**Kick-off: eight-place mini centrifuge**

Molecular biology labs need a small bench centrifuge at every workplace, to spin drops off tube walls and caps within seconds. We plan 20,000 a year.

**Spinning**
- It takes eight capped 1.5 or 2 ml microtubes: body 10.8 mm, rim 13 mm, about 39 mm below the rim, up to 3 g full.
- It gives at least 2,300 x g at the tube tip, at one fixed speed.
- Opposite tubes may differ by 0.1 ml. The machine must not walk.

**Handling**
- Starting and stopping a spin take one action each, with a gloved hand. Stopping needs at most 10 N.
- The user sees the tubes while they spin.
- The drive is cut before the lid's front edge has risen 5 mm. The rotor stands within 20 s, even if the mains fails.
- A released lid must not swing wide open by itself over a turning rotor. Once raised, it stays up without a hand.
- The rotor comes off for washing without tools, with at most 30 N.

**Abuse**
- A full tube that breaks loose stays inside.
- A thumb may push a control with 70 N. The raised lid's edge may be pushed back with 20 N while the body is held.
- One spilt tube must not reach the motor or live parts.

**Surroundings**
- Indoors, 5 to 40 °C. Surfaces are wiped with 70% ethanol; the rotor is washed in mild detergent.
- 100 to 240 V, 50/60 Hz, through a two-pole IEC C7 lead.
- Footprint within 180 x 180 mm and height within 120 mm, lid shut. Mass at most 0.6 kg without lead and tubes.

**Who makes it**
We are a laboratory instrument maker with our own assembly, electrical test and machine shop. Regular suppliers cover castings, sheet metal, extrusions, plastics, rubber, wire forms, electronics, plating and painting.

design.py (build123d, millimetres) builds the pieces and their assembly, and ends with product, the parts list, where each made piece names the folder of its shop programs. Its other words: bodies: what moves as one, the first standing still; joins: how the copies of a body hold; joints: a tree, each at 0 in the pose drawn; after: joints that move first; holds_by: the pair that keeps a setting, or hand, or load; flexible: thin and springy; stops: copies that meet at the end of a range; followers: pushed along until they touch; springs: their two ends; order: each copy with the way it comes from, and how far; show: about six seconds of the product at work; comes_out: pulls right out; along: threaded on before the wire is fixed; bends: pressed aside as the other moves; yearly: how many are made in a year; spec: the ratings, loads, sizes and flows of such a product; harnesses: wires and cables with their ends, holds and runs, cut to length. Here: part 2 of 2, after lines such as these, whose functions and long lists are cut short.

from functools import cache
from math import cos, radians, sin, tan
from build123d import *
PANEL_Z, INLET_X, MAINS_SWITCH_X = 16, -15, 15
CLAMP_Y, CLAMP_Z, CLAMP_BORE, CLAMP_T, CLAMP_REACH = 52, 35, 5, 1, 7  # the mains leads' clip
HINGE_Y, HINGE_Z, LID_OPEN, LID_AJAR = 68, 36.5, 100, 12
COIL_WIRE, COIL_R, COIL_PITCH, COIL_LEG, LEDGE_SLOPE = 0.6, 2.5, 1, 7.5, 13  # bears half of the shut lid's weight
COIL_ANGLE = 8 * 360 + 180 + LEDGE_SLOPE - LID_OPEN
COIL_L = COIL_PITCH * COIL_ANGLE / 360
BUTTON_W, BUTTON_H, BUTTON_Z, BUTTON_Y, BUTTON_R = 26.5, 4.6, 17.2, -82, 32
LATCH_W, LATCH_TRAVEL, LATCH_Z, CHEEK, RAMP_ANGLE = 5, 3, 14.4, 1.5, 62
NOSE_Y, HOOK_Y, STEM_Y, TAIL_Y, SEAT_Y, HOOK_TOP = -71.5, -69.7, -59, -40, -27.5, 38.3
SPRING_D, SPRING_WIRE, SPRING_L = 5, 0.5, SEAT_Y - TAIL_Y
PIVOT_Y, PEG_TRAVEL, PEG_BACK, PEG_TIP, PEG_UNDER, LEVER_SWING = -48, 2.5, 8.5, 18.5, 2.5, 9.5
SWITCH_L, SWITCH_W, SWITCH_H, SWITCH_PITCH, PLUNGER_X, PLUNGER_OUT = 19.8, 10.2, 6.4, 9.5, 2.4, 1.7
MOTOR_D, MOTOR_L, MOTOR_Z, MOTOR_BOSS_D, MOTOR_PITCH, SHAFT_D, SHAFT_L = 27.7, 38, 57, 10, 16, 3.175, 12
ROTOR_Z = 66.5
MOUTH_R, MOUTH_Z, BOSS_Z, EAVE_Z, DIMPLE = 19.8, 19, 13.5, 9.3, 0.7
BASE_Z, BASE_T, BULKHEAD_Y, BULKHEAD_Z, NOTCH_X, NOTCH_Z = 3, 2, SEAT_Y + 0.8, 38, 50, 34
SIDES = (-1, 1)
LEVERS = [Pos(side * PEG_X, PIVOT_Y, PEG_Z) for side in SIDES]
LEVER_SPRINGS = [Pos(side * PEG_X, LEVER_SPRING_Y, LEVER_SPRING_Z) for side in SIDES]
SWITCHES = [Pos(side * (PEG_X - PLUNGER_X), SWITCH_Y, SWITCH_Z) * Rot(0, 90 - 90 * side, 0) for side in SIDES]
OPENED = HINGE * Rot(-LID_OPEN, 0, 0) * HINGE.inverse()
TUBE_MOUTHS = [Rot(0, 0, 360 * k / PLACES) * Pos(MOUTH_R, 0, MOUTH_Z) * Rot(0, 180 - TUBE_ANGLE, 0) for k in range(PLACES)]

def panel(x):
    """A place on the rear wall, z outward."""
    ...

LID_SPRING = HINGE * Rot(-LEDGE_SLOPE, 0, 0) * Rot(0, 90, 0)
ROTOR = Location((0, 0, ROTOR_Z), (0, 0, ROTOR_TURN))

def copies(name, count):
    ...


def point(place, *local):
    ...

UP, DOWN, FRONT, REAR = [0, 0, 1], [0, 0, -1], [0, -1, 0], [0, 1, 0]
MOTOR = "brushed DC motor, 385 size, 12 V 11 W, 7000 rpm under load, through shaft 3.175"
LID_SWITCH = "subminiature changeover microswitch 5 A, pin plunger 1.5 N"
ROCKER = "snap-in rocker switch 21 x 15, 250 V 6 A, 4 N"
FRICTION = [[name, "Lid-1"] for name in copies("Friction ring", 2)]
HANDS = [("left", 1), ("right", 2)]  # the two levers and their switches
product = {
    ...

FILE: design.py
    "pieces": {
        "Housing": {"folder": "housing", "material": "ABS V0", "finish": "#f1f1ea plastic"},
        "Base": {"folder": "base", "material": "ABS V0", "finish": "dark grey plastic"},
        "Lid": {"folder": "lid", "material": "PC", "finish": "#2416b4 clear"},
        "Hinge pin": {"folder": "hinge_pin", "material": "stainless steel 420", "finish": "stainless steel"},
        "Lid spring": {"folder": "lid_spring", "material": "stainless spring steel 301", "finish": "stainless steel"},
        "Button": {"folder": "button", "material": "PC", "finish": "#221c3c plastic"},
        "Latch": {"folder": "latch", "material": "acetal (POM)", "finish": "black plastic"},
        "Return spring": {"folder": "return_spring", "material": "stainless steel 304", "finish": "stainless steel"},
        "Switch lever": {"folder": "switch_lever", "material": "acetal (POM)", "finish": "black plastic"},
        "Rotor": {"folder": "rotor", "material": "PA6-GF30", "finish": "black plastic"},
        "Rotor clip": {"folder": "rotor_clip", "material": "stainless spring steel 301", "finish": "stainless steel", "flexible": True},
        "Hub": {"folder": "hub", "material": "brass C360", "finish": "nickel"},
        "Motor collar": {"folder": "collar", "material": "rubber EPDM", "finish": "black rubber"},
        "Motor plate": {"folder": "motor_plate", "material": "steel DC01", "finish": "zinc steel"},
        "Isolator": {"folder": "isolator", "material": "rubber NR", "finish": "black rubber"},
        "Board": {"folder": "board", "material": "FR4", "finish": "green plastic"},
        "Motor": {"bought": MOTOR, "finish": "zinc steel", "material": "steel", "grams": 68,
                  "threads": [{"male": False, "d": 2.5, "pitch": 0.45, "from": [side * MOTOR_PITCH / 2, 0, 0], "to": [side * MOTOR_PITCH / 2, 0, -4.5]} for side in SIDES]},
        "Motor shaft": {"bought": MOTOR, "finish": "steel", "material": "steel", "grams": 4},
        "Lid switch": {"bought": LID_SWITCH, "finish": "black plastic", "material": "PBT", "grams": 1.6},
        "Lid switch plunger": {"bought": LID_SWITCH, "finish": "red plastic", "material": "PBT", "grams": 0.1},
        "Mains inlet": {"bought": "mains inlet IEC 60320 C8, snap-in, 250 V 2.5 A", "finish": "black plastic", "material": "PA6", "grams": 4},
        "Mains switch": {"bought": ROCKER, "finish": "black plastic", "material": "PA6", "grams": 3.5},
        "Mains switch rocker": {"bought": ROCKER, "finish": "black plastic", "material": "PA6", "grams": 0.5},
        "Washer": {"bought": "large washer ISO 7093 M3.5, 3.7 x 11 x 0.8", "finish": "zinc steel", "material": "steel", "grams": 0.5},
        "Friction ring": {"bought": "ORING 2.5x1.5"},
        "Cable clip": {"bought": "nylon P-clip, bore 5", "finish": "white plastic", "material": "PA6", "grams": 0.3},
        "Clip screw": {"bought": "TAPPING 2.9x8"},
        "Isolator screw": {"bought": "TAPPING 2.9x8"},
        "Motor screw": {"bought": "ISO7045 M2.5x4"},
        "Switch screw": {"bought": "TAPPING 2.2x13"},
        "Board screw": {"bought": "TAPPING 2.9x8"},
        "Base screw": {"bought": "TAPPING 2.9x9.5"},
        "Foot": {"bought": "FOOT 10x3"},
    },
    # the button lies loose on the latch's tenon, and motor and plate float by a millimetre in the frame
    "bodies": {"frame": ["Housing-1"], "lid": ["Lid-1"], "latch": ["Latch-1", "Button-1"],
               **{f"{hand} lever": [f"Switch lever-{n}"] for hand, n in HANDS}, **{f"{hand} plunger": [f"Lid switch plunger-{n}"] for hand, n in HANDS},
               "spindle": ["Motor shaft-1", "Hub-1"], "rotor": ["Rotor-1", "Rotor clip-1"], "rocker": ["Mains switch rocker-1"]},
    "joins": [["Hinge pin-1", "Housing-1", "press"], ["Hinge pin-2", "Base-1", "press"], ["Hub-1", "Motor shaft-1", "press"], ["Rotor clip-1", "Rotor-1", "snap"],
              ["Mains inlet-1", "Housing-1", "snap"], ["Mains switch-1", "Housing-1", "snap"],
              *[[screw, "Motor-1", "glue"] for screw in copies("Motor screw", 2)],  # threadlocker
              *[[foot, "Base-1", "glue"] for foot in copies("Foot", 4)]],  # their own adhesive backs
    "joints": [
        # the latch holds the lid shut; once it lets go, the pegs lift the lid ajar, and the friction rings keep it there
        {"name": "lid", "type": "hinge", "on": "frame", "moves": "lid", "at": [0, HINGE_Y, HINGE_Z], "axis": [1, 0, 0], "range": [0, LID_OPEN], "holds_by": ["Latch-1", "Lid-1"]},
        {"name": "latch", "type": "slide", "on": "frame", "moves": "latch", "at": [0, STEM_Y, BUTTON_Z], "axis": REAR, "range": [0, LATCH_TRAVEL]},
        *[{"name": f"{hand} lever", "type": "hinge", "on": "frame", "moves": f"{hand} lever", "at": point(LEVERS[n - 1]), "axis": [1, 0, 0], "range": [0, LEVER_SWING]} for hand, n in HANDS],
        *[{"name": f"{hand} plunger", "type": "slide", "on": "frame", "moves": f"{hand} plunger", "at": point(SWITCHES[n - 1], PLUNGER_X, 0, 0), "axis": REAR, "range": [0, 1.5]} for hand, n in HANDS],
        {"name": "rocker", "type": "hinge", "on": "frame", "moves": "rocker", "at": point(panel(MAINS_SWITCH_X)), "axis": list(Plane(panel(0)).y_dir), "range": [0, 14],
         "holds_by": ["Mains switch rocker-1", "Mains switch-1"]},
        {"name": "spin", "type": "hinge", "on": "frame", "moves": "spindle", "at": [0, 0, MOTOR_Z], "axis": UP},
        # the rotor turns freely once it is off the hub's blade
        {"name": "rotor", "type": "slide", "on": "spindle", "moves": "rotor", "at": [0, 0, ROTOR_Z], "axis": UP, "range": [0, 9], "comes_out": True, "holds_by": ["Rotor clip-1", "Hub-1"]},
    ],
    "stops": [{"joint": "lid", "at": 0, "between": ["Lid-1", "Housing-1"]}, {"joint": "lid", "at": LID_OPEN, "between": ["Lid-1", "Housing-1"]},
              {"joint": "latch", "at": 0, "between": ["Button-1", "Housing-1"]}, {"joint": "latch", "at": LATCH_TRAVEL, "between": ["Latch-1", "Base-1"]},
              *[{"joint": f"{hand} lever", "at": at, "between": [f"Switch lever-{n}", "Base-1"]} for hand, n in HANDS for at in (0, LEVER_SWING)],
              {"joint": "rotor", "at": 0, "between": ["Rotor-1", "Hub-1"]}],
    "bends": [["Rotor clip-1", "Hub-1"]],
    "followers": [{"joint": "latch", "between": ["Latch-1", "Lid-1"], "toward": -1},
                  *[{"joint": f"{hand} lever", "between": [f"Switch lever-{n}", "Lid-1"], "toward": -1} for hand, n in HANDS],
                  *[{"joint": f"{hand} plunger", "between": [f"Lid switch plunger-{n}", f"Switch lever-{n}"], "toward": -1} for hand, n in HANDS]],
    "springs": [{"copy": "Return spring-1", "from": ["frame", [0, SEAT_Y, BUTTON_Z]], "to": ["latch", [0, TAIL_Y, BUTTON_Z]]},
                *[{"copy": f"Return spring-{n + 1}", "from": ["frame", point(LEVER_SPRINGS[n - 1])], "to": [f"{hand} lever", point(LEVER_SPRINGS[n - 1], 0, 0, SPRING_L)]} for hand, n in HANDS],
                {"copy": "Lid spring-1", "from": ["frame", point(LID_SPRING, COIL_R, -COIL_LEG, -COIL_L / 2)], "to": ["lid", point(LID_SPRING * Rot(0, 0, COIL_ANGLE), COIL_R, COIL_LEG, COIL_L / 2)]}],
    "order": [
        {"put": ["Housing-1"]},  # it lies upside down from the button until the feet are on
        {"put": ["Motor collar-1"], "from": UP, "travel": 20},
        {"put": ["Mains inlet-1", "Mains switch-1", "Mains switch rocker-1"], "from": REAR, "travel": 30},
        {"put": ["Cable clip-1"], "from": DOWN, "travel": 40},
        {"put": ["Clip screw-1"], "from": DOWN, "travel": 45},
        {"put": ["Button-1"], "path": [[0, 8, 0], [0, 0, -30]]},
        {"group": "drive", "steps": [
            {"put": ["Motor plate-1"]},
            {"put": copies("Isolator", 3), "from": DOWN, "travel": 15},
            {"put": ["Motor-1", "Motor shaft-1"], "from": DOWN, "travel": 45},
            {"put": copies("Motor screw", 2), "from": UP, "travel": 30},
            {"put": ["Hub-1"], "from": UP, "travel": 25}]},
        {"put": ["@drive"], "from": DOWN, "travel": 85},
        {"put": copies("Washer", 3), "from": DOWN, "travel": 50},
        {"put": copies("Isolator screw", 3), "from": DOWN, "travel": 50},
        {"group": "base", "steps": [
            {"put": ["Base-1"]},
            {"put": copies("Lid switch", 2) + copies("Lid switch plunger", 2), "from": UP, "travel": 35},
            {"put": copies("Switch screw", 4), "from": UP, "travel": 35},
            {"put": ["Return spring-2", "Return spring-3"], "from": UP, "travel": 35},
            {"put": copies("Switch lever", 2), "from": UP, "travel": 35},
            {"group": "latch", "steps": [{"put": ["Latch-1"]}, {"put": ["Return spring-1"], "from": REAR, "travel": 15}]},
            {"put": ["@latch"], "from": UP, "travel": 35},
            {"put": ["Hinge pin-2"], "from": [-1, 0, 0], "travel": 110},  # from here on latch, levers and springs are captive
            {"put": ["Board-1"], "from": UP, "travel": 45},
            {"put": copies("Board screw", 4), "from": UP, "travel": 45}]},
        {"put": ["@base"], "from": DOWN, "travel": 50},
        {"put": copies("Base screw", 4), "from": DOWN, "travel": 55},
        {"put": copies("Foot", 4), "from": DOWN, "travel": 10},
        {"put": ["Lid spring-1"], "from": REAR, "travel": 20},  # a dummy pin holds it until the hinge pin is in
        {"put": ["Lid-1"], "from": REAR, "travel": 40},
        {"put": copies("Friction ring", 2), "from": [0, 1, -0.5], "travel": 20},
        {"put": ["Hinge pin-1"], "from": [-1, 0, 0], "travel": 110},
        {"group": "rotor", "steps": [{"put": ["Rotor-1"]}, {"put": ["Rotor clip-1"], "from": list(Plane(ROTOR).x_dir), "travel": 30}]},
        {"put": ["@rotor"], "from": UP, "travel": 30},
    ],
    "harnesses": [
        # insulated receptacles, crimped on core and insulation; each pair is sleeved up to its ends, so that a loose one hangs on its neighbour
        {"name": "Mains", "after": "Mains switch-1",
         "ends": {"inlet": {"on": "Mains inlet-1", "by": "flag", "at": point(panel(INLET_X), 0, 0, -20), "out": UP, "row": [-1, 0, 0], "pitch": 8.6},
                  "rocker": {"on": "Mains switch-1", "by": "flag", "at": point(panel(MAINS_SWITCH_X), 0, 0, -16), "out": UP, "row": [1, 0, 0], "pitch": 7},
                  "supply": {"board": "Board-1", "ref": "J1", "keyed": "white housing"}, "loop": {"board": "Board-1", "ref": "J4", "keyed": "red housing"}},
         "holds": {"clip": {"by": "Cable clip-1", "at": [0, CLAMP_Y - CLAMP_REACH, CLAMP_Z - CLAMP_BORE / 2 - CLAMP_T], "along": [1, 0, 0]}},
         "runs": [{"via": ["inlet", 22, "clip", 70, [20, 43, 31], [26, 35, 36], [18, 27, 40], "supply"], "cover": "sleeve"},
                  {"via": ["rocker", 23, "clip", 70, [-20, 43, 32], [-24, 35, 38], [-15, 28, 40], "loop"], "cover": "sleeve"}],
         "wires": [["L", "inlet.1", "supply.1", "0.5 mm2 brown", 0.3], ["N", "inlet.2", "supply.3", "0.5 mm2 blue", 0.3],
                   ["L_FUSED", "rocker.1", "loop.3", "0.5 mm2 brown", 0.3], ["L_ON", "rocker.2", "loop.1", "0.5 mm2 black", 0.3]]},
        # the two switches lie in series: the motor runs only with both pegs down, and either one that rises brakes it
        {"name": "Lid switches", "after": "Board screw-1",
         "ends": {**{hand: {"on": f"Lid switch-{n}", "by": "solder", "at": point(Pos(0, 0, 1) * SWITCHES[n - 1], 0, SWITCH_W + 2.4, 0), "out": UP, "row": [-SIDES[n - 1], 0, 0], "pitch": 8} for hand, n in HANDS},
                  "board": {"board": "Board-1", "ref": "J2"}},
         "holds": {"fork": {"at": [28, -31, NOTCH_Z + 2], "along": [1, 0, 0]}, "notch": {"by": "Base-1", "at": [NOTCH_X, BULKHEAD_Y, NOTCH_Z], "along": REAR}},
         "runs": [["left", 55, [-5, -31, 37], "fork"], ["right", 18, "fork"], ["fork", 26, "notch", 60, [46, 5, 36], "board"]],
         "wires": [["+11V", "left.2", "board.3", "AWG24 red", 1], ["LINK", "left.1", "right.2", "AWG24 orange", 1], ["MOTOR", "right.1", "board.2", "AWG24 yellow", 1],
                   ["BRAKE", "left.3", "right.3", "AWG24 white", 1], ["BRAKE", "right.3", "board.1", "AWG24 white", 1]]},
        {"name": "Motor", "after": "Isolator screw-1",
         "ends": {"motor": {"on": "Motor-1", "by": "solder", "at": [1.4, 0, MOTOR_Z - MOTOR_L - 3.4], "out": [1, 0, 0], "row": REAR, "pitch": 20},
                  "board": {"board": "Board-1", "ref": "J3"}},
         "holds": {"can": {"by": "tape", "on": "Motor-1", "at": [MOTOR_D / 2 + 1.4, 0, 31], "along": UP}},
         "runs": [["motor", 29, [16, 0, 18], "can", 70, [22, 2, 39], [33, 4, 36], [36, 17, 39], "board"]],
         "wires": [["MOTOR", "motor.1", "board.1", "AWG24 red", 1], ["GND", "motor.2", "board.2", "AWG24 black", 1]]},
    ],
    "spec": {
        "volts": 230, "watts": 20, "rpm": 7000, "rcf": 2680, "range_c": [5, 40], "meets": ["water", "ethanol"],  # rcf at the tubes' tips, which stand out past the rotor's rim
        "mates": [["Rotor-1", "tube 1.5 hole"], ["Rotor-1", "tube 2 hole"]],
        "loads": [{"joint": "latch", "newtons": 80}, {"joint": "lid", "newtons": 22}, {"on": "Rotor-1", "newtons": 50, "way": DOWN, "at": point(ROTOR, 0, 0, BOSS_Z)}],
        "acts": [
            {"act": "switch on", "joint": "rocker", "from": 0, "to": 14, "grip": "Mains switch rocker-1", "at": point(panel(MAINS_SWITCH_X), 7, 0, 4.8), "hold": "Housing-1",
             "by": ["Mains switch-1"], "curve": [[0, 0], [6, 4], [8, -1], [14, 0]], "source": "the switch's rating"},
            {"act": "press the rotor on", "joint": "rotor", "from": 9, "to": 0, "grip": "Rotor-1", "at": point(ROTOR, 0, 0, BOSS_Z), "hold": "Housing-1",
             "by": [["Rotor clip-1", "Hub-1"]], "curve": [[9, 0], [2.4, 0], [2.3, 3], [1.1, 12], [0.8, 3], [0.4, -2], [0, 2]], "source": "worked"},
            {"act": "tube into hole", "mate": "tube 1.5", "grip": "Rotor-1", "at": point(ROTOR * TUBE_MOUTHS[1]), "hold": "Rotor-1", "by": ["its weight"],
             "curve": [[0, 0], [1, 0.02], [38, 0.02]], "source": "worked"},
            {"act": "lid latch", "joint": "lid", "from": 0, "to": LID_OPEN, "grip": "Lid-1", "at": point(OPENED, 0, -70.5, 43), "hold": "Housing-1",
             "by": ["Lid spring-1", *copies("Return spring", 3), *FRICTION, ["Lid-1", "Latch-1"]],
             "curve": [[0, 0.4], [50, 0.2], [95, 0.1], [97.5, 5], [98, 1.5], [99, 3.5], [100, 6]], "source": "worked"},
            {"act": "press the release button", "joint": "latch", "from": 0, "to": LATCH_TRAVEL, "grip": "Button-1", "at": [0, BUTTON_Y, BUTTON_Z], "hold": "Housing-1",
             "by": ["Return spring-1"], "curve": [[0, 4.2], [LATCH_TRAVEL, 6.5]], "source": "worked"},
            {"act": "raise the lid", "joint": "lid", "from": LID_OPEN - LID_AJAR, "to": 0, "grip": "Lid-1", "at": point(OPENED, 0, -70.5, 43), "hold": "Housing-1",
             "by": ["its weight", "Lid spring-1", *FRICTION], "curve": [[LID_OPEN - LID_AJAR, 0.35], [50, 0.2], [0, 0]], "source": "worked"},
            {"act": "tube from hole", "mate": "tube 1.5", "grip": "Rotor-1", "at": point(ROTOR * TUBE_MOUTHS[1]), "hold": "Rotor-1", "by": ["its weight"],
             "curve": [[0, 0], [1, 0.03], [38, 0.02]], "source": "worked"},
            {"act": "pull the rotor off", "joint": "rotor", "from": 0, "to": 9, "grip": "Rotor-1", "at": point(ROTOR, 38.5, 0, EAVE_Z), "hold": "Housing-1",
             "by": [["Rotor clip-1", "Hub-1"]], "curve": [[0, 11], [0.45, 16], [0.8, 3], [1.2, -1.5], [2.4, 0.2], [9, 0.2]], "source": "worked"},
        ],
    },
    "show": [{"move": {"rocker": 14}, "seconds": 0.3}, {"move": {"lid": LID_OPEN}, "seconds": 1.3}, {"move": {"spin": 1800}, "seconds": 2.4},
             {"move": {"latch": LATCH_TRAVEL}, "seconds": 0.4}, {"move": {"lid": LID_OPEN - LID_AJAR}, "seconds": 0.2},
             {"move": {"latch": 0, "spin": 2160}, "seconds": 0.9}, {"move": {"lid": 0}, "seconds": 1}],
}
